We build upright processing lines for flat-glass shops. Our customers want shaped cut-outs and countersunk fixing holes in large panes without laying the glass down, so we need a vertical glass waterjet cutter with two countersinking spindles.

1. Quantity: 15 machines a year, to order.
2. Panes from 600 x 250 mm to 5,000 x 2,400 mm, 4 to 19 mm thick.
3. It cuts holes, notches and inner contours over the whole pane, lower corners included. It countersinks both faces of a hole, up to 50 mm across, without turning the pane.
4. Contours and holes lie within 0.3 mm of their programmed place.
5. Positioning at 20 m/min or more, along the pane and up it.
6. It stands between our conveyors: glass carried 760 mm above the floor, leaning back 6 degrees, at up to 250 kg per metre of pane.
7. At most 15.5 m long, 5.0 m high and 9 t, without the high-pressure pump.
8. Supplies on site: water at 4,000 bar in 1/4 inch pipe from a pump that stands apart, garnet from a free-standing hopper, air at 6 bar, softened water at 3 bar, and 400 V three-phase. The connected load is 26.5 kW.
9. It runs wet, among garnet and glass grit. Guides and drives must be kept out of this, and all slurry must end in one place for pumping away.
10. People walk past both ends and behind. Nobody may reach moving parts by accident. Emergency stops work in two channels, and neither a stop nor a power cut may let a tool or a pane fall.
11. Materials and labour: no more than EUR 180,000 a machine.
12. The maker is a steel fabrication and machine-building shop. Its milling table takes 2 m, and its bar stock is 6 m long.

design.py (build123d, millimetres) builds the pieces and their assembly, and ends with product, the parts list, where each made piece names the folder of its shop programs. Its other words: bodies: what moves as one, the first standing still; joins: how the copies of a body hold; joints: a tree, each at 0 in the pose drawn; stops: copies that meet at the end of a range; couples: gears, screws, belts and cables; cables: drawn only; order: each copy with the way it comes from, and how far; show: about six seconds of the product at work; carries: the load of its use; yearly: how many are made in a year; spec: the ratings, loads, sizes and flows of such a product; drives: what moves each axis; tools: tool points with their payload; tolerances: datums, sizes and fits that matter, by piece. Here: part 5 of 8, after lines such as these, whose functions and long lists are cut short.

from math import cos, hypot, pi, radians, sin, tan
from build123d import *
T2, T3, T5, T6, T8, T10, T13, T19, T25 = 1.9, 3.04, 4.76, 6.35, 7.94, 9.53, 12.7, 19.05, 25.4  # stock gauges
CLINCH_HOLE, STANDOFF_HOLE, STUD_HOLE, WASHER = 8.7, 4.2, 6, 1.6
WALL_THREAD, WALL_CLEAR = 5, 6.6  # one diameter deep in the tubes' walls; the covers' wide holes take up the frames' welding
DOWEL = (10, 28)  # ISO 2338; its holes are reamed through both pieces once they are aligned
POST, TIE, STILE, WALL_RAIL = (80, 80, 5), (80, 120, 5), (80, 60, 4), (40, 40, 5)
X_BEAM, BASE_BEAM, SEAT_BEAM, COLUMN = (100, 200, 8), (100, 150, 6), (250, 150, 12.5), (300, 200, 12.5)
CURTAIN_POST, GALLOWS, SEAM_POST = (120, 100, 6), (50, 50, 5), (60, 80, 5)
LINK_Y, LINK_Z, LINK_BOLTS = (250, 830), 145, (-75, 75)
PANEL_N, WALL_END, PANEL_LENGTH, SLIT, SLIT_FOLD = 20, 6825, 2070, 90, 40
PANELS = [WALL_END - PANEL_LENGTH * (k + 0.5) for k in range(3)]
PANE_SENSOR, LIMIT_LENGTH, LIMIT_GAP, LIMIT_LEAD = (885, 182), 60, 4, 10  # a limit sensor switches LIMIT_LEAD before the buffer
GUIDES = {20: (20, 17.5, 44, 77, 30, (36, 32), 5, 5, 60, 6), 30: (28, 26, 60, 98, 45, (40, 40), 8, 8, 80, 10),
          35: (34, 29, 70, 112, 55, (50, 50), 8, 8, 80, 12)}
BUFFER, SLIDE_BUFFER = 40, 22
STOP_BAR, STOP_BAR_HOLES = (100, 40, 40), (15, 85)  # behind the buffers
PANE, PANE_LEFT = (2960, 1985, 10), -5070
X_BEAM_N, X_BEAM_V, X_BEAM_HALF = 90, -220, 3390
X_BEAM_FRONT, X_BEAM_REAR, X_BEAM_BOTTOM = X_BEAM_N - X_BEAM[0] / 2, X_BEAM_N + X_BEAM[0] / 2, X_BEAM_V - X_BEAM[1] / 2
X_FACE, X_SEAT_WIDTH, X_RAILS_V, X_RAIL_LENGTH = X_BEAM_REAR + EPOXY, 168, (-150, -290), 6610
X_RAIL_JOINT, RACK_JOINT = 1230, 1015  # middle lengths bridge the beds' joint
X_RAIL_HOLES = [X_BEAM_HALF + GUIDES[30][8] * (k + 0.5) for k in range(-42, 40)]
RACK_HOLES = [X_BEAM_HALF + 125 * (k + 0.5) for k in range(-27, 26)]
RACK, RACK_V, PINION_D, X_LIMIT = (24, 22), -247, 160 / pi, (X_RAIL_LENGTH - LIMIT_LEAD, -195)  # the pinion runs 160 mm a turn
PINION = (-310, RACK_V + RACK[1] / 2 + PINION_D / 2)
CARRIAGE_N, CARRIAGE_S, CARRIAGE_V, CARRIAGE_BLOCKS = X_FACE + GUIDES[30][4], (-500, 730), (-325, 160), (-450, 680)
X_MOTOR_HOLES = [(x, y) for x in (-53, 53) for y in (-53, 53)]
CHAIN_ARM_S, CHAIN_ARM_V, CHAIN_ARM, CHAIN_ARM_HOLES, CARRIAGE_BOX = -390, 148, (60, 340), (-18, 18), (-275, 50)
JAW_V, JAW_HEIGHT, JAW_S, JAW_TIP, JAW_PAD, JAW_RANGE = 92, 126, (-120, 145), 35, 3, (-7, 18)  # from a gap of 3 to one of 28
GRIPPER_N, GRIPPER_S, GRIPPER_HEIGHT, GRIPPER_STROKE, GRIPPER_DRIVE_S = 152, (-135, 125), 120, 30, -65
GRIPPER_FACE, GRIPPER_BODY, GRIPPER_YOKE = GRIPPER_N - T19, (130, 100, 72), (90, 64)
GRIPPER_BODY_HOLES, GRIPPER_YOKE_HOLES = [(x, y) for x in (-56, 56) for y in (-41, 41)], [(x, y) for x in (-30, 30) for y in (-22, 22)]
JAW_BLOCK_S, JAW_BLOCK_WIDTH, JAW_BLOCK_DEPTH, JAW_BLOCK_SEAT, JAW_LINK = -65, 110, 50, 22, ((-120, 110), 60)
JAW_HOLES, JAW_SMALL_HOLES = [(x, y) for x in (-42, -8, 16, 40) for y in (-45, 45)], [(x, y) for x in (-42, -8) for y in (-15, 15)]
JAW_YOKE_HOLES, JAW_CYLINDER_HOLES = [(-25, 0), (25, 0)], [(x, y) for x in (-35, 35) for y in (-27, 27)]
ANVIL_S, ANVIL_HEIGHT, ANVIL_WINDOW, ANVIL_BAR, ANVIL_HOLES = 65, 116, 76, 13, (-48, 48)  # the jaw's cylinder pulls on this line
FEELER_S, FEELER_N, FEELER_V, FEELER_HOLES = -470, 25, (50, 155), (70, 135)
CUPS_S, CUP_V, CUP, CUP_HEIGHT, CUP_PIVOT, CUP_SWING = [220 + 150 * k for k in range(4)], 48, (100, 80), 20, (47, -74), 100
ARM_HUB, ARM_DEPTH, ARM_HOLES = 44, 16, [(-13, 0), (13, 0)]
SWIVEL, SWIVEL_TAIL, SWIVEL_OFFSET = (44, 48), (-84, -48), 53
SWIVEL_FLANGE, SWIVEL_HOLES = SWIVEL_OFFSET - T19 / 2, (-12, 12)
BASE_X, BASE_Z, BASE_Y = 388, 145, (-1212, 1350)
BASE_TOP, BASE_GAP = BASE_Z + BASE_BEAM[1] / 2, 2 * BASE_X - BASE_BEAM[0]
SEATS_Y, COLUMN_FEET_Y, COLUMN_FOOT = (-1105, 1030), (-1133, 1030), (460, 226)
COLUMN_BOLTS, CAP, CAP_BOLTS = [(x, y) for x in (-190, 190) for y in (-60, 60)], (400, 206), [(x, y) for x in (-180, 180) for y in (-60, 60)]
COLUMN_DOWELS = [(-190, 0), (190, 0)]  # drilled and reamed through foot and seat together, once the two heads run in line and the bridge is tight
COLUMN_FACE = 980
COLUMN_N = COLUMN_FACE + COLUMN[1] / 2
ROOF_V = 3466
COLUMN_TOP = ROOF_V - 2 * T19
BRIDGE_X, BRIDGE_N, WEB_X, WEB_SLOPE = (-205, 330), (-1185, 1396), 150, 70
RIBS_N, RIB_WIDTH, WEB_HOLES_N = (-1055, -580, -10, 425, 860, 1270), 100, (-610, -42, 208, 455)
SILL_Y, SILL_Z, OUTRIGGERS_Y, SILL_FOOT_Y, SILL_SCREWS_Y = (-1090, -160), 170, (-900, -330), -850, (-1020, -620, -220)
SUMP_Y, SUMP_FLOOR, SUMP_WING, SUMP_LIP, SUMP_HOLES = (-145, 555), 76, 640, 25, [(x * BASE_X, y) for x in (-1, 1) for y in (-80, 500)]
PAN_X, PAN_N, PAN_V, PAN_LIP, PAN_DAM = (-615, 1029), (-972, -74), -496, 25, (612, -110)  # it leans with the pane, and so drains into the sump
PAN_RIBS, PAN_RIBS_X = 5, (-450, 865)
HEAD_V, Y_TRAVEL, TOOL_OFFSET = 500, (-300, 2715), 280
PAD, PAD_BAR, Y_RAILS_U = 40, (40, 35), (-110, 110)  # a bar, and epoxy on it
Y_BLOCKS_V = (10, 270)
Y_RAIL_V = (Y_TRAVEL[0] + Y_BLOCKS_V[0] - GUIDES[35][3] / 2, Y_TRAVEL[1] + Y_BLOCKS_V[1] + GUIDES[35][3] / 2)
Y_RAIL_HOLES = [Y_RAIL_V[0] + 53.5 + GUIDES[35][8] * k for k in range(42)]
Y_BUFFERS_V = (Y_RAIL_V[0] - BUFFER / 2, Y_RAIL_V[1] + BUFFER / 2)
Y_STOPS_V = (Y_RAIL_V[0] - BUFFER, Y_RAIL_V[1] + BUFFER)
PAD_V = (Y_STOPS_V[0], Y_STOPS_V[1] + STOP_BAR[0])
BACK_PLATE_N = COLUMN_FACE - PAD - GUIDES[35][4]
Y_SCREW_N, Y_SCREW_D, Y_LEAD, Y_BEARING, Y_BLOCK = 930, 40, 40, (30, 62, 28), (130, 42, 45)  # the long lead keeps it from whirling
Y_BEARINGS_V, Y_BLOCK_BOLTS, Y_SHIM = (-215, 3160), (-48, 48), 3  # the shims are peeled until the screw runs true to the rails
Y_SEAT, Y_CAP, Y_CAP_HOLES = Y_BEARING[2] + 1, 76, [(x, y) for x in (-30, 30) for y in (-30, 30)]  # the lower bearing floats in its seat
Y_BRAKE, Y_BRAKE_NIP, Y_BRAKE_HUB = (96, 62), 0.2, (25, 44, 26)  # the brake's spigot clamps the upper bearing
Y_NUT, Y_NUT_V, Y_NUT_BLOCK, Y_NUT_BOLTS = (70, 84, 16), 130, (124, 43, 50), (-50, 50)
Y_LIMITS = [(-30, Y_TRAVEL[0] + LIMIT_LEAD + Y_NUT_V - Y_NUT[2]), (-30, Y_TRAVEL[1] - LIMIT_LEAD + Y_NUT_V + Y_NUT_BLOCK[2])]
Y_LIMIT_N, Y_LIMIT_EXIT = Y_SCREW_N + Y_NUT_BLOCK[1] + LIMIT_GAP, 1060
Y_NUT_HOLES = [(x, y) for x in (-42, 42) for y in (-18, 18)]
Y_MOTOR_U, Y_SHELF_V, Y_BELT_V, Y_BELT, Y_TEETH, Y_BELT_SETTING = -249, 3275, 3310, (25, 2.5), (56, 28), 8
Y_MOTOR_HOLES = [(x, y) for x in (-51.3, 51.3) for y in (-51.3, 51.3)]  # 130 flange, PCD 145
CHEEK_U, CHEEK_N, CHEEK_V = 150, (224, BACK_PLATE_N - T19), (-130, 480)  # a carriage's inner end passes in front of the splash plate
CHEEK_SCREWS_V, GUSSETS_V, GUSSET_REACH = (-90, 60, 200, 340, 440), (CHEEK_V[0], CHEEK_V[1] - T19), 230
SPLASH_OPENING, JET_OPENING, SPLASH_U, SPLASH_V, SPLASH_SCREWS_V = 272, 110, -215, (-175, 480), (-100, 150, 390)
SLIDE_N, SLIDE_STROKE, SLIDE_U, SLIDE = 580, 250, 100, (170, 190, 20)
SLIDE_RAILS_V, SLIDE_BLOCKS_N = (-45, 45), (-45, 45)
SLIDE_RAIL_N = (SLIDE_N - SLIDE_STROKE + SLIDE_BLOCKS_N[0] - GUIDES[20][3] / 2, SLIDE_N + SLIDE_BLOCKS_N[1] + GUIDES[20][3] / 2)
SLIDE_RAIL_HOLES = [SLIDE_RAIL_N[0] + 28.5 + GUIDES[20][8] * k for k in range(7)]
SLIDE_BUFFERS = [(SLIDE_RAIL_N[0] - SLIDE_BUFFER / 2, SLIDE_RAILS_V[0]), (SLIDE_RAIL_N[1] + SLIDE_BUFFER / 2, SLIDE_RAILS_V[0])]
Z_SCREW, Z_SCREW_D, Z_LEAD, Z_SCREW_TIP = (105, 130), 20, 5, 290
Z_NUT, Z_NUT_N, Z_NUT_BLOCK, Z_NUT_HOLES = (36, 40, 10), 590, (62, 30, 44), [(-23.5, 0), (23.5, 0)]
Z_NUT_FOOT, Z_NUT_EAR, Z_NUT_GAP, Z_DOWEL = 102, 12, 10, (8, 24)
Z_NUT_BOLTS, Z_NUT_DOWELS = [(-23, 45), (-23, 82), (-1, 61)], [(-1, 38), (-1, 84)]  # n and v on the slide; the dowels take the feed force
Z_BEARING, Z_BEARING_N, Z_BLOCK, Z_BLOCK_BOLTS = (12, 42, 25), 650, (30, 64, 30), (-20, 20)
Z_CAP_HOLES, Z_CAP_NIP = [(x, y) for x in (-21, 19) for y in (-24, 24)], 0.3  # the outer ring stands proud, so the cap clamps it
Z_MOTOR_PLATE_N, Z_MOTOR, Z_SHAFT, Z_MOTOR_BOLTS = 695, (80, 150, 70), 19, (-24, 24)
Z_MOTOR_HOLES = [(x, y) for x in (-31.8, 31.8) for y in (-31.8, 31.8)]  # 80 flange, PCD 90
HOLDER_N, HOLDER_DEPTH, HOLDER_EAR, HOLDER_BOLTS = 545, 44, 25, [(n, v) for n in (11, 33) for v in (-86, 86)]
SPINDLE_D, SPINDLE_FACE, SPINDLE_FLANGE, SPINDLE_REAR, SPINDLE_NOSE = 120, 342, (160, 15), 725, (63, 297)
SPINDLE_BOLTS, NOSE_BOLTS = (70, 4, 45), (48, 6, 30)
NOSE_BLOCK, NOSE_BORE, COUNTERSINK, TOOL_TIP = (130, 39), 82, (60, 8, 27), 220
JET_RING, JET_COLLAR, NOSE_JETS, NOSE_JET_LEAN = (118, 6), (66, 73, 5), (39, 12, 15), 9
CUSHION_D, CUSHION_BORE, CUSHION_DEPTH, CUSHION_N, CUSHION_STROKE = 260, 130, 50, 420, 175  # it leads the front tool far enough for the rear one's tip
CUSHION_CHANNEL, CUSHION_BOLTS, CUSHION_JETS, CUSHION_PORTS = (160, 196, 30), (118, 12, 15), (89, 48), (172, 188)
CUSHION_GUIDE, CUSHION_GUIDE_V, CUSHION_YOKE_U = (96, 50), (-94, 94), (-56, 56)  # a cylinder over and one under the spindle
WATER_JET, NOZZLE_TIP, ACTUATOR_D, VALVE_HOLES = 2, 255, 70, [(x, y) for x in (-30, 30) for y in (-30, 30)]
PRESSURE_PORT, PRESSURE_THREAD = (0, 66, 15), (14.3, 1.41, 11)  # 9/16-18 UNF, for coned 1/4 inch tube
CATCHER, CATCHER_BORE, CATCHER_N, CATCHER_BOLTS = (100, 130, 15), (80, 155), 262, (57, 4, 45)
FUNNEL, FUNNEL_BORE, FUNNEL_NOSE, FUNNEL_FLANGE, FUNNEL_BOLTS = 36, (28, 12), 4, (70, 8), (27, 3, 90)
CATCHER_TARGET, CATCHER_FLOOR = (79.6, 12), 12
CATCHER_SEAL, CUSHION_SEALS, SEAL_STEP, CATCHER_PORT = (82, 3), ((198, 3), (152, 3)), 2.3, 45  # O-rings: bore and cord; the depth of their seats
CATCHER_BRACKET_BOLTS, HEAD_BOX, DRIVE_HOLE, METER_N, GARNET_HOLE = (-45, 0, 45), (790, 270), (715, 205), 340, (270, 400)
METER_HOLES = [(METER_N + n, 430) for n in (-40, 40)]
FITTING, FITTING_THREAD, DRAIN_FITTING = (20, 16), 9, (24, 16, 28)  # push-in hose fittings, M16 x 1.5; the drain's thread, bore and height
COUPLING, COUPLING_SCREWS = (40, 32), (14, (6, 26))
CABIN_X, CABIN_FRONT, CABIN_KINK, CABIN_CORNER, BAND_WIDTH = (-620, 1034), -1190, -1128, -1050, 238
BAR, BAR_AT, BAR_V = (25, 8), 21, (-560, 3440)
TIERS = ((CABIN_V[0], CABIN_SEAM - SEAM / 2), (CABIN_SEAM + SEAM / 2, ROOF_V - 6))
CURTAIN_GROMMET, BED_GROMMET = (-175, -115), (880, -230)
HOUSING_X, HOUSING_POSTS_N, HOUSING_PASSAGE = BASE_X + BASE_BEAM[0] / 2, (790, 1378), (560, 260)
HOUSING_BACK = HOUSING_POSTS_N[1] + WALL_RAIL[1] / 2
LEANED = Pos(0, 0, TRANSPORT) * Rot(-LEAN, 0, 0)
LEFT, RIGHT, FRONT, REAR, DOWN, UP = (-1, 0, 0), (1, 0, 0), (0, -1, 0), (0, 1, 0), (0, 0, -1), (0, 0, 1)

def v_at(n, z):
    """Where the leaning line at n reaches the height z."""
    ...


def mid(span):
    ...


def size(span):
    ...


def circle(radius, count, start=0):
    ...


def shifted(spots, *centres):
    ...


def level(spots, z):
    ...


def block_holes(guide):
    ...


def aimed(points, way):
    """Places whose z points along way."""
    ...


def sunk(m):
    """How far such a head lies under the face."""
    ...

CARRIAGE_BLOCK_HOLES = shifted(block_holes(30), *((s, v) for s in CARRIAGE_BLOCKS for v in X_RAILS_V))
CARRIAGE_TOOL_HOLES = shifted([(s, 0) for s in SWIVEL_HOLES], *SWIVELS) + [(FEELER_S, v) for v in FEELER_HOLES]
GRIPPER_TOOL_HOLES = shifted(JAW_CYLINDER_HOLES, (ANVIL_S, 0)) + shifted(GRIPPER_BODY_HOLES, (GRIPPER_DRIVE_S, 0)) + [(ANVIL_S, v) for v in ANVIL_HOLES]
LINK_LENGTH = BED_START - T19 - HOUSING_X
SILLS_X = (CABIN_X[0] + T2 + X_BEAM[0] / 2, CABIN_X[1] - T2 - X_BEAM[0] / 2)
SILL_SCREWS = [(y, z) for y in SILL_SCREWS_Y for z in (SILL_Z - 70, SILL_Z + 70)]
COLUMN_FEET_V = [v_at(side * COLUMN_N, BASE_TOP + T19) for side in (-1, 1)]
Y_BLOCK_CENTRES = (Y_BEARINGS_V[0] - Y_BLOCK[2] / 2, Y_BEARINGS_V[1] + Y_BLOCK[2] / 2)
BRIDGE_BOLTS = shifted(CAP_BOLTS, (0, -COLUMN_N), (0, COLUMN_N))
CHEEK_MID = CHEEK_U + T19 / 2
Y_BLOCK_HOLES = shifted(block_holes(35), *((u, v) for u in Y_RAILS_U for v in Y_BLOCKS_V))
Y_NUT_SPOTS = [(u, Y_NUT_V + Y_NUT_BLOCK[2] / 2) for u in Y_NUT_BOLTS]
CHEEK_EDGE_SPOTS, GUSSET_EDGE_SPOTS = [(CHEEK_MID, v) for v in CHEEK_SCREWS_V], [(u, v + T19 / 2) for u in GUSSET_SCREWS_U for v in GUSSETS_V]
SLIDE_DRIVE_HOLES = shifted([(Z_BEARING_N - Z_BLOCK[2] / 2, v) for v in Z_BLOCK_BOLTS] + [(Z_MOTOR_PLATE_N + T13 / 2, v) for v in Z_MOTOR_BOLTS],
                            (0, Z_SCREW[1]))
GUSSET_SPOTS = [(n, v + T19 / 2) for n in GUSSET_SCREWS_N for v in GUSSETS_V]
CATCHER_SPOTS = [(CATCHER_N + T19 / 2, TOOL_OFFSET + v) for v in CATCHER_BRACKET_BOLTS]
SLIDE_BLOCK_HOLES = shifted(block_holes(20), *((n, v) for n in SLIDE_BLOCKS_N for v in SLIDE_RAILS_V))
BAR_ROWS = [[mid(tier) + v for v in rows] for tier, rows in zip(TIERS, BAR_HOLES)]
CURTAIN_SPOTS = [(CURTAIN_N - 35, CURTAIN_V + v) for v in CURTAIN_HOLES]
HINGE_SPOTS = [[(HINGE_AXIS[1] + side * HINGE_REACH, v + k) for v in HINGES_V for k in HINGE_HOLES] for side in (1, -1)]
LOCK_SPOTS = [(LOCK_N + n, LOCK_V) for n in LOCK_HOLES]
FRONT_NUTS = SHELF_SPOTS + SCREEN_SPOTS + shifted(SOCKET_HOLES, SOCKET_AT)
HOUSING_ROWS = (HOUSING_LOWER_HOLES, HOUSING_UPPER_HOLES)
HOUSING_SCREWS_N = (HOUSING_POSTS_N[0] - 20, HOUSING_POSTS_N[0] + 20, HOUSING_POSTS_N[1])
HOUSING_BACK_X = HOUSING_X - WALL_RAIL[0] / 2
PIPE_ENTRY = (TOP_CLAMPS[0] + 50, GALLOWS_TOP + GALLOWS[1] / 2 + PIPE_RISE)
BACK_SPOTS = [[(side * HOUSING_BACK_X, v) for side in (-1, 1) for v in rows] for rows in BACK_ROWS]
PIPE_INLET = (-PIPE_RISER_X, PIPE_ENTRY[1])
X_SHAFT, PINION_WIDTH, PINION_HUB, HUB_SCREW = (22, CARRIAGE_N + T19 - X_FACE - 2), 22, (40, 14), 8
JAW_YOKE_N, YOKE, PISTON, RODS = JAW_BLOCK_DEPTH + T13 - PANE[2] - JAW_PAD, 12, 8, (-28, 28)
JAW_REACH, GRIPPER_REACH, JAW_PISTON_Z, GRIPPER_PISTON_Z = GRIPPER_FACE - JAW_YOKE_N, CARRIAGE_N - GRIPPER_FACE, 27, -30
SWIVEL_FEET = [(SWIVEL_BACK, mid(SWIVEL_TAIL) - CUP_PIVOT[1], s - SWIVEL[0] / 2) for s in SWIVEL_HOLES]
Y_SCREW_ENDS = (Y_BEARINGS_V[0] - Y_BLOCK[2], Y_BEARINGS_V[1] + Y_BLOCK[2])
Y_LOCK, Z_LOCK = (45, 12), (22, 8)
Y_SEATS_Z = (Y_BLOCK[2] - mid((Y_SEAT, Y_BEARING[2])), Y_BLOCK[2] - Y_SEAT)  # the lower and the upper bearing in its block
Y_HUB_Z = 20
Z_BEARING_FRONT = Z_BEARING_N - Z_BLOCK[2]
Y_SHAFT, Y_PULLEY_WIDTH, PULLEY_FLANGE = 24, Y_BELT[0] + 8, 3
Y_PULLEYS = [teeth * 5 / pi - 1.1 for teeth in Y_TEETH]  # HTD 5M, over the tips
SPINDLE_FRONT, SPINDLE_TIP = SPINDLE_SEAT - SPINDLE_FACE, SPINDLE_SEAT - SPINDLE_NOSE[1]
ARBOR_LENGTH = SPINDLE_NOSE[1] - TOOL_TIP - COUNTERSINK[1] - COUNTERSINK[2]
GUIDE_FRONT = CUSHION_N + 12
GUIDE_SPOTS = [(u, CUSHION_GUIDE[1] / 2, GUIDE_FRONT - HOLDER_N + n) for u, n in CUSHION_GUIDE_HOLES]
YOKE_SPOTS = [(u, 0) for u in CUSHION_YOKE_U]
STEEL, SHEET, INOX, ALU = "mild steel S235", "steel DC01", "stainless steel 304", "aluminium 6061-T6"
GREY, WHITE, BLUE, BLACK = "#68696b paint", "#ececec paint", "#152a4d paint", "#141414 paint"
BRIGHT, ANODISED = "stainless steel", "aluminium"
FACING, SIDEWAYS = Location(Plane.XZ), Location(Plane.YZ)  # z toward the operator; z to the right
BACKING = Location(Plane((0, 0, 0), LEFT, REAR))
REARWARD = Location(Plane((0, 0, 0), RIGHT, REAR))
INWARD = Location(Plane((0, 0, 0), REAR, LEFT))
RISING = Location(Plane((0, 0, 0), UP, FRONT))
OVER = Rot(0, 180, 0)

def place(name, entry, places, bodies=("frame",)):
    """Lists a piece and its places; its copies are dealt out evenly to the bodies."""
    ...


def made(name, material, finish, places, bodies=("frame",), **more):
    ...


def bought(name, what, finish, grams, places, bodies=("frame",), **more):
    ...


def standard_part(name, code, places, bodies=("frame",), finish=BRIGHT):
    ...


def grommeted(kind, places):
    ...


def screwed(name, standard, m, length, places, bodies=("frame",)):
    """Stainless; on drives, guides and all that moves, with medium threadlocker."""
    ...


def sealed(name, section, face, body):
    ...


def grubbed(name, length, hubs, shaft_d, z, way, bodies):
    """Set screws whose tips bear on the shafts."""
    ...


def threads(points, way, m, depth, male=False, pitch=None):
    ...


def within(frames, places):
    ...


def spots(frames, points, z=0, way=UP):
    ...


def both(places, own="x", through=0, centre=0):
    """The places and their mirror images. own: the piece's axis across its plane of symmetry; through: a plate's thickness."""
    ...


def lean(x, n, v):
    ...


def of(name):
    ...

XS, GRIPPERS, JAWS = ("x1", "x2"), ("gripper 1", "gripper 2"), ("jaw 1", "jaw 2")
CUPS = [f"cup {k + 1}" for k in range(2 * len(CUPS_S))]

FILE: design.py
def carried(places, own="x", through=0):
    """On both X carriages."""
    return both(within([lean(PANE_LEFT, 0, 0)], places), own, through, PANE_LEFT + PANE[0] / 2)


def block_threads(guide):
    return threads(level(block_holes(guide), GUIDES[guide][4]), UP, GUIDES[guide][6], GUIDES[guide][-1])


# A bed's rails and rack come in butted lengths, drawn as one; the bellows over the heads' rails and ball screws are still to be designed
LEVELLING = "steel-filled epoxy casting resin for machine ways"
bought("X seat", LEVELLING, "#3a3a3c plastic", 22000, [lean(0, X_FACE, X_BEAM_V) * FACING], material="epoxy resin")
X_RAIL_LINES, RACK_LINE = [lean(0, X_FACE, v) * REARWARD for v in X_RAILS_V], [lean(0, X_FACE, RACK_V) * REARWARD]
bought("X rail", f"chromed profile rail size 30, {X_RAIL_LENGTH - X_RAIL_JOINT} long", "steel", 24100, both(X_RAIL_LINES, "y"))
bought("X middle rail", f"chromed profile rail size 30, {2 * X_RAIL_JOINT} long, ends ground for butting", "steel", 11000, X_RAIL_LINES)
screwed("X rail screw", "ISO4762", 8, 30, spots(of("X rail"), [(-d, 0) for d in X_RAIL_HOLES], GUIDES[30][1] - 11))
RACK_SET = "helical rack and pinion set, module 2, 24 teeth"
bought("Rack", RACK_SET, "blackened steel", 22900, both(RACK_LINE, "y"))
bought("Middle rack", RACK_SET, "blackened steel", 8300, RACK_LINE)
screwed("Rack screw", "ISO4762", 6, 30, spots(of("Rack"), [(-d, 0) for d in RACK_HOLES], RACK[0] - 8))
bought("X block", "guide block size 30 with double wipers", "steel", 880, carried([Pos(s, X_FACE, v) * REARWARD for s in CARRIAGE_BLOCKS for v in X_RAILS_V]),
       XS, threads=block_threads(30))
made("Carriage plate", ALU, BLACK, carried([Pos(0, CARRIAGE_N + T19, 0) * FACING], "z", T19), XS)
standard_part("X block washer", "ISO7089 M8", carried(aimed([(s, CARRIAGE_N + T19, v) for s, v in CARRIAGE_BLOCK_HOLES], REAR)), XS)
screwed("X block screw", "ISO7380", 8, 30, within(of("X block washer"), [Pos(0, 0, WASHER)]), XS)
bought("Carriage buffer", "polyurethane end buffer 22", "#c9772b plastic", 12,
       carried([Pos(CARRIAGE_S[1], CARRIAGE_N + T19 / 2, X_BEAM_V) * SIDEWAYS]), XS, material="TPU")
screwed("Carriage buffer screw", "ISO4762", 5, 20, within(of("Carriage buffer"), [Pos(0, 0, 10)]), XS)
X_SERVO = "servo motor 400 V 2 kW with absolute encoder and planetary gearbox 10:1"
X_AXES, PINIONS = carried([Pos(PINION[0], CARRIAGE_N + T19, PINION[1]) * FACING]), ("x1 pinion", "x2 pinion")
bought("X servo", X_SERVO, BLACK, 13100, X_AXES, XS)
bought("X servo shaft", X_SERVO, "steel", 280, X_AXES, PINIONS)
bought("Pinion", RACK_SET, "blackened steel", 330, within(X_AXES, [Pos(0, 0, X_SHAFT[1] - PINION_WIDTH)]), PINIONS,
       threads=threads([(0, -PINION_HUB[0] / 2, -PINION_HUB[1] / 2)], FRONT, 6, (PINION_HUB[0] - X_SHAFT[0]) / 2))
grubbed("Pinion screw", HUB_SCREW, of("Pinion"), X_SHAFT[0], -PINION_HUB[1] / 2, FRONT, PINIONS)
screwed("X servo screw", "ISO4762", 8, 30, spots(X_AXES, X_MOTOR_HOLES, -12, DOWN), XS)
made("Chain arm", ALU, BLACK, carried([Pos(CHAIN_ARM_S, CARRIAGE_N + T19, CHAIN_ARM_V - T13 / 2)]), XS)
screwed("Chain arm screw", "ISO4762", 6, 30, carried(aimed([(CHAIN_ARM_S + s, CARRIAGE_N, CHAIN_ARM_V) for s in CHAIN_ARM_HOLES], FRONT)), XS)
GRIPPER_CYLINDER, GRIPPER_AXES = "guided air cylinder 50 x 30, 6 bar, with two reed switches", carried([Pos(GRIPPER_DRIVE_S, GRIPPER_FACE, JAW_V) * REARWARD])
bought("Gripper cylinder", GRIPPER_CYLINDER, BLACK, 2100, GRIPPER_AXES, GRIPPERS, threads=threads(level(GRIPPER_BODY_HOLES, 0), UP, 6, 14))
bought("Gripper piston", GRIPPER_CYLINDER, BRIGHT, 950, GRIPPER_AXES, XS, threads=threads(level(GRIPPER_YOKE_HOLES, GRIPPER_REACH), UP, 8, YOKE))
screwed("Gripper cylinder screw", "ISO7380", 8, 30, spots(GRIPPER_AXES, GRIPPER_YOKE_HOLES, GRIPPER_REACH + T19), XS)
made("Gripper plate", ALU, BLACK, carried([Pos(0, GRIPPER_N, JAW_V) * FACING], "y"), GRIPPERS)
screwed("Gripper screw", "ISO10642", 6, 30, spots(of("Gripper plate"), GRIPPER_TOOL_HOLES, sunk(6), DOWN), GRIPPERS)
JAW_CYLINDER, JAW_AXES = "guided air cylinder 32 x 25, 6 bar, with two reed switches", carried([Pos(ANVIL_S, GRIPPER_FACE, JAW_V) * FACING])
bought("Jaw cylinder", JAW_CYLINDER, BLACK, 1050, JAW_AXES, GRIPPERS, threads=threads(level(JAW_CYLINDER_HOLES, 0), DOWN, 6, 14))
bought("Jaw piston", JAW_CYLINDER, BRIGHT, 650, JAW_AXES, JAWS, threads=threads(level(JAW_YOKE_HOLES, JAW_REACH), UP, 8, YOKE))
made("Jaw link", INOX, BRIGHT, carried([Pos(0, JAW_YOKE_N, JAW_V) * FACING], "y"), JAWS)
screwed("Jaw link screw", "ISO10642", 8, 20, spots(of("Jaw link"), shifted(JAW_YOKE_HOLES, (ANVIL_S, 0)), T13 - sunk(8)), JAWS)
made("Jaw block", ALU, "#b9b3a8 paint", within(of("Jaw link"), [Pos(JAW_BLOCK_S, 0, T13)]), JAWS)
screwed("Jaw block screw", "ISO4762", 8, 40, spots(of("Jaw block"), JAW_YOKE_HOLES, JAW_BLOCK_DEPTH - JAW_BLOCK_SEAT), JAWS)
made("Jaw plate", INOX, "#b9b3a8 paint", within(of("Jaw block"), [Pos(0, 0, JAW_BLOCK_DEPTH)]), JAWS)
screwed("Jaw plate screw", "ISO4762", 6, 16, spots(of("Jaw plate"), JAW_HOLES, T13 - 6.5), JAWS)
made("Anvil", ALU, BLACK, carried([Pos(ANVIL_S - T19 / 2, GRIPPER_FACE, JAW_V) * SIDEWAYS], "z", T19), GRIPPERS)
made("Jaw pad", "rubber EPDM", "black rubber", carried([Pos(ANVIL_S, -PANE[2], JAW_V) * FACING]) + carried([Pos(ANVIL_S, JAW_PAD, JAW_V) * FACING]),
     JAWS + GRIPPERS)
made("Feeler", INOX, BRIGHT, carried([Pos(FEELER_S - T13 / 2, CARRIAGE_N, 0) * SIDEWAYS], "z", T13), XS)
SWIVEL_DRIVE, CUP_AXES = "toggle swivel air cylinder size 32, 10 Nm at 6 bar, with stops and two reed switches", [Pos(s, *CUP_PIVOT) * SIDEWAYS for s in CUPS_S]
SWIVEL_SEATS = within(CUP_AXES, [Pos(0, 0, -SWIVEL_OFFSET)])
SWIVEL_FACES = carried(SWIVEL_SEATS, "y")
bought("Swivel drive", SWIVEL_DRIVE, BLACK, 800, carried(SWIVEL_SEATS, "z", -SWIVEL[0]), XS, threads=threads(SWIVEL_FEET, RIGHT, 6, 14))
bought("Swivel flange", SWIVEL_DRIVE, BRIGHT, 300, SWIVEL_FACES, CUPS, threads=threads(level(ARM_HOLES, SWIVEL_FLANGE), UP, 6, YOKE))
screwed("Carriage screw", "ISO7380", 6, 30, carried(aimed([(s, CARRIAGE_N + T19, v) for s, v in CARRIAGE_TOOL_HOLES], REAR)), XS)
made("Cup arm", ALU, BLACK, carried(within(CUP_AXES, [Pos(0, 0, -T19 / 2)]), "z", T19), CUPS)
screwed("Cup arm screw", "ISO4762", 6, 30, spots(SWIVEL_FACES, ARM_HOLES, SWIVEL_FLANGE + T19), CUPS)
bought("Suction cup", "oval suction cup 100 x 80, M10, 45 kg", "black rubber", 120, carried([Pos(s, CUP_HEIGHT, CUP_V) * FACING for s in CUPS_S]), CUPS,
       threads=threads([(0, 0, 0)], UP, 10, 14, True))
bought("Pane", "float glass 10 mm", "clear", 147000, [lean(PANE_LEFT, 0, 0) * FACING], ("pane",), material="glass", prop=True)

# Tower frame
made("Base beam", STEEL, GREY, [Pos(side * BASE_X, 0, BASE_Z) * Rot(0, 0, 90) for side in (-1, 1)])
made("Front seat", STEEL, GREY, [Pos(0, SEATS_Y[0], BASE_Z)])
made("Rear seat", STEEL, GREY, [Pos(0, SEATS_Y[1], BASE_Z)])
made("Link", STEEL, GREY, both([Pos(-HOUSING_X, y, LINK_Z) * INWARD for y in LINK_Y], "y"))
made("Link plate", STEEL, GREY, within(of("Link"), [Pos(0, 0, LINK_LENGTH)]))
screwed("Link bolt", "ISO4762", 16, 35, spots(of("Link plate"), [(y, 0) for y in LINK_BOLTS], 0, DOWN))
made("Left outrigger", STEEL, GREY, [Pos(-HOUSING_X, y, BASE_Z) * INWARD for y in OUTRIGGERS_Y])
made("Right outrigger", STEEL, GREY, [Pos(HOUSING_X, y, BASE_Z) * SIDEWAYS for y in OUTRIGGERS_Y])
made("Sill", STEEL, GREY, both([Pos(SILLS_X[0], 0, SILL_Z) * Rot(0, 0, 90)], "z", centre=mid(CABIN_X)))
made("Seam post", STEEL, GREY, both([lean(SEAM_POST[0] / 2 - HOUSING_X, HOUSING_POSTS_N[0], v_at(HOUSING_POSTS_N[0], BASE_TOP))]))
made("Corner post", STEEL, GREY, both([lean(-HOUSING_BACK_X, HOUSING_POSTS_N[1], v_at(HOUSING_POSTS_N[1], BASE_TOP))]))
made("Sump", INOX, BRIGHT, [Location()])
made("Sump end", INOX, BRIGHT, [Pos(0, y, 0) * FACING for y in (SUMP_Y[0], SUMP_Y[1] + T2)])
made("Offcut screen", INOX, BRIGHT, [Pos(0, 0, BASE_TOP + T2)])
made("Floor rail", STEEL, GREY, [Pos(SILLS_X[0] + X_BEAM[0] / 2, y, BASE_TOP + WALL_RAIL[1] / 2) * SIDEWAYS for y in OUTRIGGERS_Y])
made("Floor pan", INOX, BRIGHT, [lean(0, 0, PAN_V)])
made("Pan rib", INOX, BRIGHT, [Pos(PAN_RIBS_X[0] + size(PAN_RIBS_X) * k / (PAN_RIBS - 1), 0, 0) * SIDEWAYS for k in range(PAN_RIBS)])
standard_part("Sump washer", "NYLON M6", aimed(level(SUMP_HOLES, BASE_TOP + T2), UP), finish="white plastic")  # seals the screw's hole
screwed("Sump screw", "ISO7380", 6, 12, within(of("Sump washer"), [Pos(0, 0, WASHER)]))
SUMP_PUMP = (255, 430, SUMP_FLOOR + T2)
bought("Sump pump", "submersible grit pump 230 V 400 W with float switch", BRIGHT, 5200, [Pos(*SUMP_PUMP)])
TOWERS = [LEANED * Rot(0, 0, 180), LEANED]
made("Column foot", STEEL, GREY, [Pos(0, y, BASE_TOP) for y in COLUMN_FEET_Y])
screwed("Column bolt", "ISO4762", 12, 35, spots(of("Column foot"), COLUMN_BOLTS, T19))
standard_part("Column dowel", "ISO2338 {}x{}".format(*DOWEL), spots(of("Column foot"), COLUMN_DOWELS, T19 - DOWEL[1]))
made("Front column", STEEL, GREY, [TOWERS[0] * Pos(0, COLUMN_N, COLUMN_FEET_V[0])])
made("Rear column", STEEL, GREY, [TOWERS[1] * Pos(0, COLUMN_N, COLUMN_FEET_V[1])])
made("Column cap", STEEL, GREY, within(TOWERS, [Pos(0, COLUMN_N, COLUMN_TOP)]))
made("Rail pad", STEEL, GREY, within(TOWERS, [Pos(u, COLUMN_FACE, 0) * RISING for u in Y_RAILS_U]))
made("Stop lug", STEEL, GREY, within(of("Rail pad"), [Pos(PAD_V[0] - T19, 0, 0) * SIDEWAYS]))
made("Motor shelf", STEEL, GREY, within(TOWERS, [Pos(Y_MOTOR_U, Y_SCREW_N, Y_SHELF_V)]))
made("Bridge flange", STEEL, GREY, [lean(0, 0, ROOF_V - T19)])
made("Bridge web", STEEL, GREY, [lean(WEB_X, 0, ROOF_V) * SIDEWAYS])
made("Bridge rib", STEEL, GREY, [lean(WEB_X, n - T13 / 2, ROOF_V) * BACKING for n in RIBS_N]
     + [lean(WEB_X + T19, n + T13 / 2, ROOF_V) * FACING for n in RIBS_N])
screwed("Bridge bolt", "ISO10642", 10, 35, spots(of("Bridge flange"), BRIDGE_BOLTS, T19 - sunk(10)))

# Y axes
YS, Y_SCREWS, Y_ROTORS = ("y1", "y2"), ("y1 screw", "y2 screw"), ("y1 rotor", "y2 rotor")
HEADS_AT = within(TOWERS, [Pos(0, 0, HEAD_V)])
bought("Y seat", LEVELLING, "#3a3a3c plastic", 1400, within(of("Rail pad"), [Pos(0, 0, PAD_BAR[1])]), material="epoxy resin")

bought("Y rail", f"chromed profile rail size 35, {size(Y_RAIL_V):.0f} long", "steel", 21300, within(of("Rail pad"), [Pos(0, 0, PAD)]))
screwed("Y rail screw", "ISO4762", 8, 35, spots(of("Y rail"), [(v, 0) for v in Y_RAIL_HOLES], GUIDES[35][1] - 11))
bought("Y block", "guide block size 35 with double wipers", "steel", 1450,
       within(HEADS_AT, [Pos(u, COLUMN_FACE - PAD, v) * RISING for u in Y_RAILS_U for v in Y_BLOCKS_V]), YS, threads=block_threads(35))
BUFFERS = both([lean(-X_RAIL_LENGTH - BUFFER / 2, X_FACE, X_RAILS_V[0]) * REARWARD]) + within(of("Y rail"), [Pos(v, 0, 0) for v in Y_BUFFERS_V])
bought("Buffer", "polyurethane end buffer 40", "#c9772b plastic", 70, BUFFERS, material="TPU")
screwed("Buffer screw", "ISO4762", 8, 25, within(BUFFERS, [Pos(0, 0, 10)]))
made("Stop bar", STEEL, GREY, both([lean(X_RAIL_LENGTH + BUFFER, X_BEAM_REAR, X_RAILS_V[0]) * REARWARD], "y")
     + within(of("Rail pad"), [Pos(Y_STOPS_V[1], 0, PAD_BAR[1])]))
screwed("Stop bar screw", "ISO4762", 10, 50, spots(of("Stop bar"), [(x, 0) for x in STOP_BAR_HOLES], STOP_BAR[2]))
bought("Limit sensor", "inductive sensor M12 x 60, range 8 mm on all metals, 24 V PNP", BRIGHT, 30,
       both([lean(-X_LIMIT[0], CARRIAGE_N - LIMIT_GAP, X_LIMIT[1]) * REARWARD]) + within(TOWERS, [Pos(u, Y_LIMIT_N, v) * FACING for u, v in Y_LIMITS]),
       threads=threads([(0, 0, 0)], UP, 12, LIMIT_LENGTH, True, 1))
standard_part("Sensor nut", "ISO4035 M12x1", both([lean(-X_LIMIT[0], X_FACE, X_LIMIT[1]) * REARWARD])
              + both([lean(PANE_SENSOR[0] - d, PANEL_N + T3, PANE_SENSOR[1]) * REARWARD for d in PANELS]))
made("Y bearing block", ALU, ANODISED, within(TOWERS, [Pos(0, Y_SCREW_N, Y_BEARINGS_V[0]) * OVER, Pos(0, Y_SCREW_N, Y_BEARINGS_V[1])]))
screwed("Y bearing bolt", "ISO4762", 10, 80, within(of("Y bearing block"), aimed([(u, 24 - Y_BLOCK[1], Y_BLOCK[2] / 2) for u in Y_BLOCK_BOLTS], FRONT)))
bought("Y shim", "laminated stainless peel shim 3", BRIGHT, 130, within(TOWERS, [Pos(0, COLUMN_FACE, v) * FACING for v in Y_BLOCK_CENTRES]))
Y_SEATS, Y_SUPPORT = [block * Pos(0, 0, z) for block, z in zip(of("Y bearing block"), 2 * Y_SEATS_Z)], "axial angular-contact ball bearing ZKLN 3062-2RS"
made("Y bearing cap", INOX, BRIGHT, within(of("Y bearing block")[::2], [Pos(0, 0, Y_BLOCK[2])]))
screwed("Y cap screw", "ISO4762", 5, 12, spots(of("Y bearing cap"), Y_CAP_HOLES, T5))
# The front head, 120 kg, puts 7.5 Nm on its screw; this brake holds it on the screw itself, whatever happens to the belt
BRAKE, BRAKES = "spring-applied holding brake 18 Nm, 24 V 30 W", within(of("Y bearing block")[1::2], [Pos(0, 0, Y_BLOCK[2] + Y_BRAKE_NIP)])
bought("Y brake", BRAKE, BLACK, 2100, BRAKES)
bought("Y brake hub", BRAKE, "steel", 210, BRAKES, Y_SCREWS)
screwed("Y brake screw", "ISO4762", 5, 70, spots(BRAKES, Y_CAP_HOLES, Y_BRAKE[1]))
bought("Y bearing outer", Y_SUPPORT, "steel", 220, Y_SEATS)
bought("Y bearing inner", Y_SUPPORT, "steel", 110, Y_SEATS, Y_SCREWS)
bought("Y lock nut", "precision lock nut M30x1.5", "blackened steel", 90, within(Y_SEATS, [Pos(0, 0, Y_BEARING[2])]), Y_SCREWS,
       threads=threads([(0, 0, 0)], DOWN, 30, Y_LOCK[1], pitch=1.5))
Y_BALL_SCREW, Y_AXES = f"stainless ball screw {Y_SCREW_D} x {Y_LEAD} with flanged nut", within(TOWERS, [Pos(0, Y_SCREW_N, 0)])
bought("Y ball screw", Y_BALL_SCREW, "steel", 32000, Y_AXES, Y_SCREWS,
       threads=threads([(0, 0, Y_SCREW_ENDS[0] - 16)], DOWN, 30, 18, True, 1.5) + threads([(0, 0, Y_SCREW_ENDS[1] + Y_HUB_Z)], UP, 30, 22, True, 1.5))
bought("Y ball nut", Y_BALL_SCREW, "steel", 2400, within(HEADS_AT, [Pos(0, Y_SCREW_N, Y_NUT_V)]), YS)
made("Y nut block", ALU, ANODISED, within(of("Y ball nut"), [Pos(0, 0, Y_NUT_BLOCK[2]) * OVER]), YS)
screwed("Y nut screw", "ISO4762", 8, 30, spots(of("Y ball nut"), Y_NUT_HOLES, -Y_NUT[2], DOWN), YS)
Y_SERVO = "servo motor 400 V 3 kW, 9.5 Nm, with 24 V brake of 14 Nm and absolute encoder"
bought("Y servo", Y_SERVO, BLACK, 15000, of("Motor shelf"))
bought("Y servo shaft", Y_SERVO, "steel", 340, of("Motor shelf"), Y_ROTORS)
screwed("Y servo screw", "ISO4762", 8, 35, spots(of("Motor shelf"), Y_MOTOR_HOLES, -12, DOWN))
standard_part("Y servo washer", "ISO7089 M8", spots(of("Motor shelf"), Y_MOTOR_HOLES, T10))
standard_part("Y servo nut", "ISO7040 M8", within(of("Y servo washer"), [Pos(0, 0, WASHER)]))
PULLEY_THREADS = [threads([(0, -d / 2, Y_PULLEY_WIDTH / 2)], FRONT, 6, (d - Y_SHAFT) / 2) for d in Y_PULLEYS]
bought("Screw pulley", "timing pulley HTD 5M, 56 teeth, two flanges, keyed", "blackened steel", 1300, within(Y_AXES, [Pos(0, 0, Y_BELT_V - 4)]), Y_SCREWS,
       threads=PULLEY_THREADS[0])
bought("Motor pulley", "timing pulley HTD 5M, 28 teeth, two flanges, keyed", "blackened steel", 260, within(of("Motor shelf"), [Pos(0, 0, Y_BELT_V - Y_SHELF_V - 4)]),
       Y_ROTORS,
       threads=PULLEY_THREADS[1])
grubbed("Pulley screw", HUB_SCREW, of("Screw pulley") + of("Motor pulley"), Y_SHAFT, Y_PULLEY_WIDTH / 2, FRONT, Y_SCREWS + Y_ROTORS)
bought("Y belt", "timing belt HTD 710-5M-25", "black rubber", 70, within(Y_AXES, [Pos(0, 0, Y_BELT_V)]), material="rubber CR")
made("Back plate", ALU, ANODISED, within(HEADS_AT, [Pos(0, BACK_PLATE_N, 0) * FACING]), YS)
screwed("Y block screw", "ISO4762", 8, 30, spots(of("Back plate"), Y_BLOCK_HOLES, T19), YS)
screwed("Y nut bolt", "ISO4762", 10, 35, spots(of("Back plate"), Y_NUT_SPOTS, T19), YS)
screwed("Cheek screw", "ISO4762", 8, 35, spots(of("Back plate"), CHEEK_EDGE_SPOTS, 0, DOWN), YS)
screwed("Back plate screw", "ISO10642", 8, 35, spots(of("Back plate"), GUSSET_EDGE_SPOTS, sunk(8), DOWN), YS)
CHEEKS = within(HEADS_AT, [Pos(CHEEK_U, 0, 0) * SIDEWAYS])
made("Front cheek", ALU, ANODISED, CHEEKS[:1], YS[:1])
made("Rear cheek", ALU, ANODISED, CHEEKS[1:], YS[1:])
made("Gusset", ALU, ANODISED, within(HEADS_AT, [Pos(CHEEK_U, CHEEK_N[1], v) for v in GUSSETS_V]), YS)
screwed("Gusset screw", "ISO4762", 8, 35, spots(CHEEKS, GUSSET_SPOTS, T19), YS)
made("Splash plate", INOX, BRIGHT, within(HEADS_AT, [Pos(0, CHEEK_N[0], 0) * FACING]), YS)
screwed("Splash plate screw", "ISO7380", 6, 16, spots(of("Splash plate"), [(CHEEK_MID, v) for v in SPLASH_SCREWS_V], T3), YS)

# Three equal slides: the front spindle's, the nozzle's and the rear spindle's
SLIDES, SLIDE_HOSTS = ("z1", "w", "z2"), ("y1", "y1", "y2")
SLIDE_SCREWS, TOOL_AXES = [f"{name} screw" for name in SLIDES], [HEADS_AT[0], HEADS_AT[0] * Pos(0, 0, TOOL_OFFSET), HEADS_AT[1]]


def on_screws(n):
    return within(TOOL_AXES, [Pos(Z_SCREW[0], n, Z_SCREW[1]) * FACING])


bought("Slide rail", f"chromed profile rail size 20, {size(SLIDE_RAIL_N):.0f} long", "steel", 920, within(TOOL_AXES, [Pos(CHEEK_U, 0, v) * INWARD for v in SLIDE_RAILS_V]),
       SLIDE_HOSTS)
screwed("Slide rail screw", "ISO4762", 5, 20, spots(of("Slide rail"), [(n, 0) for n in SLIDE_RAIL_HOLES], GUIDES[20][1] - 8), SLIDE_HOSTS)
bought("Slide block", "guide block size 20 with double wipers", "steel", 300, within(of("Slide rail"), [Pos(SLIDE_N + n, 0, 0) for n in SLIDE_BLOCKS_N]),
       SLIDES, threads=block_threads(20))
bought("Slide buffer", "polyurethane end buffer 22", "#c9772b plastic", 12, within(TOOL_AXES, [Pos(CHEEK_U, n, v) * INWARD for n, v in SLIDE_BUFFERS]),
       SLIDE_HOSTS, material="TPU")
screwed("Slide buffer screw", "ISO4762", 5, 20, within(of("Slide buffer"), [Pos(0, 0, 10)]), SLIDE_HOSTS)
made("Slide plate", ALU, ANODISED, within(TOOL_AXES, [Pos(SLIDE_U + SLIDE[2], SLIDE_N, 0) * INWARD]), SLIDES)
screwed("Slide plate screw", "ISO4762", 5, 16, spots(of("Slide plate"), SLIDE_BLOCK_HOLES, SLIDE[2] - 9), SLIDES)
made("Z bearing block", ALU, ANODISED, on_screws(Z_BEARING_N), SLIDE_HOSTS)
made("Z bearing cap", INOX, BRIGHT, on_screws(Z_BEARING_FRONT), SLIDE_HOSTS)
screwed("Z cap screw", "ISO4762", 5, 12, spots(of("Z bearing cap"), Z_CAP_HOLES, T5), SLIDE_HOSTS)
Z_SUPPORT = "axial angular-contact ball bearing ZKLN 1242-2RS"
bought("Z bearing outer", Z_SUPPORT, "steel", 140, on_screws(Z_BEARING_FRONT + Z_BEARING[2]), SLIDE_HOSTS)
bought("Z bearing inner", Z_SUPPORT, "steel", 60, on_screws(Z_BEARING_FRONT + Z_BEARING[2]), SLIDE_SCREWS)
Z_BALL_SCREW = "stainless ball screw 20 x 5 with flanged nut"
bought("Z ball screw", Z_BALL_SCREW, "steel", 830, on_screws(Z_BEARING_FRONT), SLIDE_SCREWS, threads=threads([(0, 0, -38)], DOWN, 12, 15, True, 1))
bought("Z ball nut", Z_BALL_SCREW, "steel", 330, on_screws(Z_NUT_N), SLIDES)
bought("Z lock nut", "precision lock nut M12x1", "blackened steel", 15, on_screws(Z_BEARING_FRONT + Z_BEARING[2] + Z_LOCK[1]), SLIDE_SCREWS,
       threads=threads([(0, 0, 0)], DOWN, 12, Z_LOCK[1], pitch=1))
made("Z nut block", ALU, ANODISED, on_screws(Z_NUT_N), SLIDES)
screwed("Z nut screw", "ISO4762", 5, 20, spots(of("Z ball nut"), Z_NUT_HOLES, -Z_NUT[2], DOWN), SLIDES)
screwed("Z nut bolt", "ISO4762", 8, 25, within(TOOL_AXES, aimed([(SLIDE_U - Z_NUT_EAR, SLIDE_N + n, v) for n, v in Z_NUT_BOLTS], LEFT)), SLIDES)
standard_part("Z nut dowel", "ISO2338 {}x{}".format(*Z_DOWEL),
              within(TOOL_AXES, aimed([(SLIDE_U - Z_NUT_EAR + Z_DOWEL[1], SLIDE_N + n, v) for n, v in Z_NUT_DOWELS], LEFT)), SLIDES)
COUPLING_SLITS = [(COUPLING_SCREWS[0], -0.75, z) for z in COUPLING_SCREWS[1]]
bought("Coupling", "bellows coupling 10 to 19 with clamp hubs", ANODISED, 80, on_screws(Z_MOTOR_PLATE_N - 3), SLIDE_SCREWS,
       threads=threads(COUPLING_SLITS, REAR, 4, 12))
screwed("Coupling screw", "ISO4762", 4, 14, within(of("Coupling"), aimed([(x, 5, z) for x, _, z in COUPLING_SLITS], REAR)), SLIDE_SCREWS)
Z_MOTOR_FACES = on_screws(Z_MOTOR_PLATE_N + T13)
made("Z motor plate", ALU, ANODISED, within(on_screws(Z_MOTOR_PLATE_N), [Rot(180, 0, 0)]), SLIDE_HOSTS)
screwed("Z drive screw", "ISO4762", 6, 30, within(TOOL_AXES, aimed([(CHEEK_U + T19, n, v) for n, v in SLIDE_DRIVE_HOLES], RIGHT)), SLIDE_HOSTS)
Z_SERVO = "servo motor 400 V 0.75 kW, 2.4 Nm, with 24 V brake and absolute encoder"
bought("Z servo", Z_SERVO, BLACK, 3200, Z_MOTOR_FACES, SLIDE_HOSTS)
bought("Z servo shaft", Z_SERVO, "steel", 95, Z_MOTOR_FACES, SLIDE_SCREWS)
screwed("Z servo screw", "ISO4762", 5, 20, spots(of("Z servo"), Z_MOTOR_HOLES, -10, DOWN), SLIDE_HOSTS)

# Tools
ZS, SPINDLES = ("z1", "z2"), ("s1", "s2")
HOLDERS = within(TOOL_AXES, [Pos(0, HOLDER_N, 0) * FACING])
made("Spindle holder", ALU, ANODISED, HOLDERS[::2], ZS)
made("Head holder", ALU, ANODISED, HOLDERS[1:2], ("w",))
bought("Holder shim", "laminated stainless peel shim 2", BRIGHT, 125, within(TOOL_AXES, [Pos(SLIDE_U, HOLDER_N, 0) * INWARD]), SLIDES)
screwed("Holder bolt", "ISO4762", 8, 40, within(HOLDERS, aimed([(SLIDE_U - HOLDER_EAR, v, n) for n, v in HOLDER_BOLTS], LEFT)), SLIDES)
SPINDLE = "water-cooled motor spindle 400 V 5.5 kW, 9000 rpm, HSK-A63, with encoder and air purge"
SPINDLE_AXES = within(HOLDERS[::2], [Pos(0, 0, HOLDER_DEPTH)])
bought("Spindle", SPINDLE, BRIGHT, 21000, SPINDLE_AXES, ZS, threads=threads(level(circle(*NOSE_BOLTS), SPINDLE_FRONT), UP, 6, 16))
bought("Spindle shaft", SPINDLE, "steel", 3100, SPINDLE_AXES, SPINDLES)
screwed("Spindle screw", "ISO4762", 8, 30, spots(SPINDLE_AXES, circle(*SPINDLE_BOLTS), SPINDLE_FLANGE[1]), ZS)
bought("Tool arbor", "tool holder HSK-A63", "#8a8683 paint", 720, within(SPINDLE_AXES, [Pos(0, 0, SPINDLE_TIP)]), SPINDLES,
       threads=threads([(0, 0, ARBOR_LENGTH)], UP, 16, 22))
bought("Countersink", "diamond countersink 60, 90 degrees, M16", "#cdb983 paint", 380, within(of("Tool arbor"), [Pos(0, 0, ARBOR_LENGTH)]), SPINDLES,
       threads=threads([(0, 0, 0)], UP, 16, 20, True))
made("Nose block", INOX, BRIGHT, [SPINDLE_AXES[1] * Pos(0, 0, SPINDLE_FRONT)], ZS[1:])
made("Jet ring", INOX, BRIGHT, within(of("Nose block"), [Pos(0, 0, NOSE_BLOCK[1])]), ZS[1:])
screwed("Nose block screw", "ISO10642", 6, 55, spots(of("Jet ring"), circle(*NOSE_BOLTS), JET_RING[1] - sunk(6)), ZS[1:])
# Its body is drawn 128 mm long; this stroke takes a longer one, which has 255 mm from its front face to the gusset
CUSHION_CYLINDER = "guided air cylinder 25 x 175, run at 1.5 bar, with two reed switches"
GUIDE_AT = [HEADS_AT[0] * Pos(0, GUIDE_FRONT, v) * FACING * Rot(0, 0, turn) for v, turn in zip(CUSHION_GUIDE_V, (180, 0))]
bought("Cushion cylinder", CUSHION_CYLINDER, ANODISED, 1400, GUIDE_AT, ZS[:1])
bought("Cushion piston", CUSHION_CYLINDER, BRIGHT, 1280, GUIDE_AT, ("cushion",))
screwed("Cushion cylinder screw", "ISO4762", 6, 60, within(GUIDE_AT, aimed(GUIDE_SPOTS, REAR)), ZS[:1])
made("Cushion ring", ALU, ANODISED, [HEADS_AT[0] * Pos(0, CUSHION_N, 0) * FACING], ("cushion",))
screwed("Cushion screw", "ISO4762", 6, 22, spots(GUIDE_AT, YOKE_SPOTS, 0, DOWN), ("cushion",))
made("Cushion face", "acetal (POM)", "#d4d6d8 plastic", within(of("Cushion ring"), [Pos(0, 0, CUSHION_DEPTH)]), ("cushion",))
sealed("Outer cushion seal", CUSHION_SEALS[0], of("Cushion face")[0] * OVER, "cushion")
sealed("Inner cushion seal", CUSHION_SEALS[1], of("Cushion face")[0] * Pos(0, 0, -CUSHION_CHANNEL[2]), "cushion")
screwed("Cushion face screw", "ISO10642", 5, 14, spots(of("Cushion face"), circle(*CUSHION_BOLTS), T6 - sunk(5)), ("cushion",))
bought("Cutting head", "abrasive cutting head 4000 bar with air valve, 0.25 jewel and 0.76 mixing tube", BRIGHT, 3400,
       [HOLDERS[1] * Pos(0, 0, HOLDER_DEPTH)], ("w",),
       threads=threads(level(VALVE_HOLES, 0), DOWN, 6, 14) + threads([PRESSURE_PORT], REAR, PRESSURE_THREAD[0], PRESSURE_THREAD[2] + 2, pitch=PRESSURE_THREAD[1]))
bought("Pipe swivel", "two-axis high-pressure swivel 4200 bar, 1/4 inch", BRIGHT, 620, within(of("Cutting head"), [Location(Plane(PRESSURE_PORT, LEFT, REAR))]), ("w",),
       threads=threads([(0, 0, 0)], UP, PRESSURE_THREAD[0], PRESSURE_THREAD[2], True, PRESSURE_THREAD[1]))
screwed("Cutting head screw", "ISO4762", 6, 55, spots(HOLDERS[1:2], VALVE_HOLES, 0, DOWN), ("w",))
bought("Abrasive meter", "garnet metering unit 24 V with buffer hopper", "#c8c8c8 plastic", 1200, [CHEEKS[0] * Pos(METER_N, METER_HOLES[0][1], T19)], YS[:1])
screwed("Meter screw", "ISO4762", 5, 16, spots(CHEEKS[:1], METER_HOLES, T19 + 6), YS[:1])
CATCHER_AT = HEADS_AT[1] * Pos(0, CATCHER_N, TOOL_OFFSET) * FACING
made("Catcher bracket", INOX, BRIGHT, [CATCHER_AT * Pos(0, 0, -T19)], YS[1:])
screwed("Catcher bracket screw", "ISO4762", 8, 35, spots(CHEEKS[1:], CATCHER_SPOTS, T19), YS[1:])
bought("Catcher funnel", "boron carbide catcher tube 28 to 12 x 277 in a flanged steel sleeve", "#55585c paint", 1100, [CATCHER_AT], YS[1:])
screwed("Funnel screw", "ISO4762", 6, 16, spots([CATCHER_AT], circle(*FUNNEL_BOLTS), FUNNEL_FLANGE[1]), YS[1:])
POT_AT = CATCHER_AT * Pos(0, 0, -T19) * OVER
made("Catcher pot", INOX, BRIGHT, [POT_AT], YS[1:])
bought("Catcher target", "boron carbide disc 79.6 x 12", "#55585c paint", 150, [POT_AT * Pos(0, 0, CATCHER_BORE[1] - CATCHER_TARGET[1])], YS[1:])
bought("Catcher balls", "charge of hardened stainless balls 14", BRIGHT, 3000, within(of("Catcher target"), [OVER]), YS[1:])
sealed("Catcher seal", CATCHER_SEAL, POT_AT, YS[1])
screwed("Catcher screw", "ISO4762", 6, 30, spots([CATCHER_AT], circle(*CATCHER_BOLTS)), YS[1:])
bought("Drain fitting", "stainless hose tail with strainer, sealant-coated thread M24x1.5", BRIGHT, 70,
       within([POT_AT], aimed([(0, -CATCHER[0] / 2, CATCHER_PORT)], FRONT)), YS[1:], threads=threads([(0, 0, 0)], UP, DRAIN_FITTING[0], FITTING_THREAD, True, 1.5))
PORTS = [at for angle in CUSHION_PORTS for at in within([of("Cushion ring")[0] * Rot(0, 0, angle)],
                                                        aimed([(CUSHION_D / 2, 0, CUSHION_DEPTH - CUSHION_CHANNEL[2] / 2)], RIGHT))]
PORTS += within(of("Nose block"), aimed([(-NOSE_BLOCK[0] / 2, 0, NOSE_BLOCK[1] / 2)], LEFT))
PORTS += within([POT_AT], aimed([(0, CATCHER[0] / 2, CATCHER_PORT)], REAR))
bought("Hose fitting", "stainless push-in fitting for 8 mm hose, sealant-coated thread M16x1.5", BRIGHT, 30, PORTS, ("cushion", "cushion", ZS[1], YS[1]),
       threads=threads([(0, 0, 0)], UP, 16, FITTING_THREAD, True, 1.5))

# Cabin
MIDDLE = mid(CABIN_X)
SIDES = both([lean(CABIN_X[0], 0, 0)], centre=MIDDLE)


def on_sides(places, own="x", through=0):
    return both(within(SIDES[:1], places), own, through, MIDDLE)


made("Left lower side", INOX, WHITE, SIDES[:1])
made("Right lower side", INOX, WHITE, SIDES[1:])
made("Left upper side", INOX, WHITE, SIDES[:1])
made("Right upper side", INOX, WHITE, SIDES[1:])
made("Plinth", SHEET, WHITE, both([Pos(CABIN_X[0], 0, 0) * SIDEWAYS], "z", T2, MIDDLE))
screwed("Sill screw", "ISO7380", 6, 12, both(aimed([(CABIN_X[0], y, z) for y, z in SILL_SCREWS], LEFT), centre=MIDDLE))
made("Lower band", SHEET, BLUE, on_sides([Pos(0, 0, mid(TIERS[0]))], "z"))
made("Upper band", SHEET, BLUE, on_sides([Pos(0, 0, mid(TIERS[1]))], "z"))
made("Lower front", SHEET, WHITE, [LEANED])
made("Upper front", SHEET, WHITE, [LEANED])
made("Nut bar", INOX, BRIGHT, on_sides([Pos(BAR_AT, CABIN_CORNER - T2, 0) * FACING, Pos(BAND_WIDTH - T2 - BAR[1], CABIN_FRONT + BAR_AT, 0) * SIDEWAYS], "z",
                                       BAR[1]))
BAR_VS = [v for rows in BAR_ROWS for v in rows]
screwed("Band screw", "ISO7380", 6, 12, on_sides(aimed([(BAR_AT, CABIN_CORNER + T2, v) for v in BAR_VS], REAR)
                                                 + aimed([(BAND_WIDTH + T2, CABIN_FRONT + BAR_AT, v) for v in BAR_VS], RIGHT)))
LEFT_NUTS = CURTAIN_SPOTS + HINGE_SPOTS[0] + LOCK_SPOTS
place("Left side nut", {"bought": "CLINCH M6"}, within(SIDES[:1], aimed([(T2, n, v) for n, v in LEFT_NUTS], RIGHT)))
place("Right side nut", {"bought": "CLINCH M6"}, within(SIDES[1:], aimed([(-T2, n, v) for n, v in CURTAIN_SPOTS], LEFT)))
place("Front nut", {"bought": "CLINCH M6"}, within([LEANED], aimed([(x, CABIN_FRONT + T2, v) for x, v in FRONT_NUTS], REAR)))
grommeted("Curtain", on_sides([Pos(0, *CURTAIN_GROMMET) * INWARD]))
CLADDING = both([lean(-HOUSING_X - T2, 0, 0) * SIDEWAYS], "z", T2)
for name in ("Lower front cladding", "Upper front cladding", "Lower rear cladding", "Upper rear cladding"):
    made(name, SHEET, WHITE, CLADDING)
for name in ("Socket panel", "Lower back", "Upper back"):
    made(name, SHEET, WHITE, [lean(0, HOUSING_BACK, 0) * BACKING])
screwed("Cladding screw", "ISO7380", WALL_THREAD, 10, both(within([LEANED], aimed([(-HOUSING_X - T2, n, v) for n in HOUSING_SCREWS_N for rows in HOUSING_ROWS for v in rows], LEFT)))
        + spots(of("Lower back"), [spot for row in BACK_SPOTS for spot in row], T2))
grommeted("Bed", both([lean(-HOUSING_X - T2, *BED_GROMMET) * INWARD]))
grommeted("Pipe", both([lean(-HOUSING_X - T2, *PIPE_ENTRY) * INWARD]) + spots(of("Upper back"), [PIPE_INLET], T2))
made("Left hood", SHEET, WHITE, SIDES[:1])
made("Right hood", SHEET, WHITE, SIDES[1:])
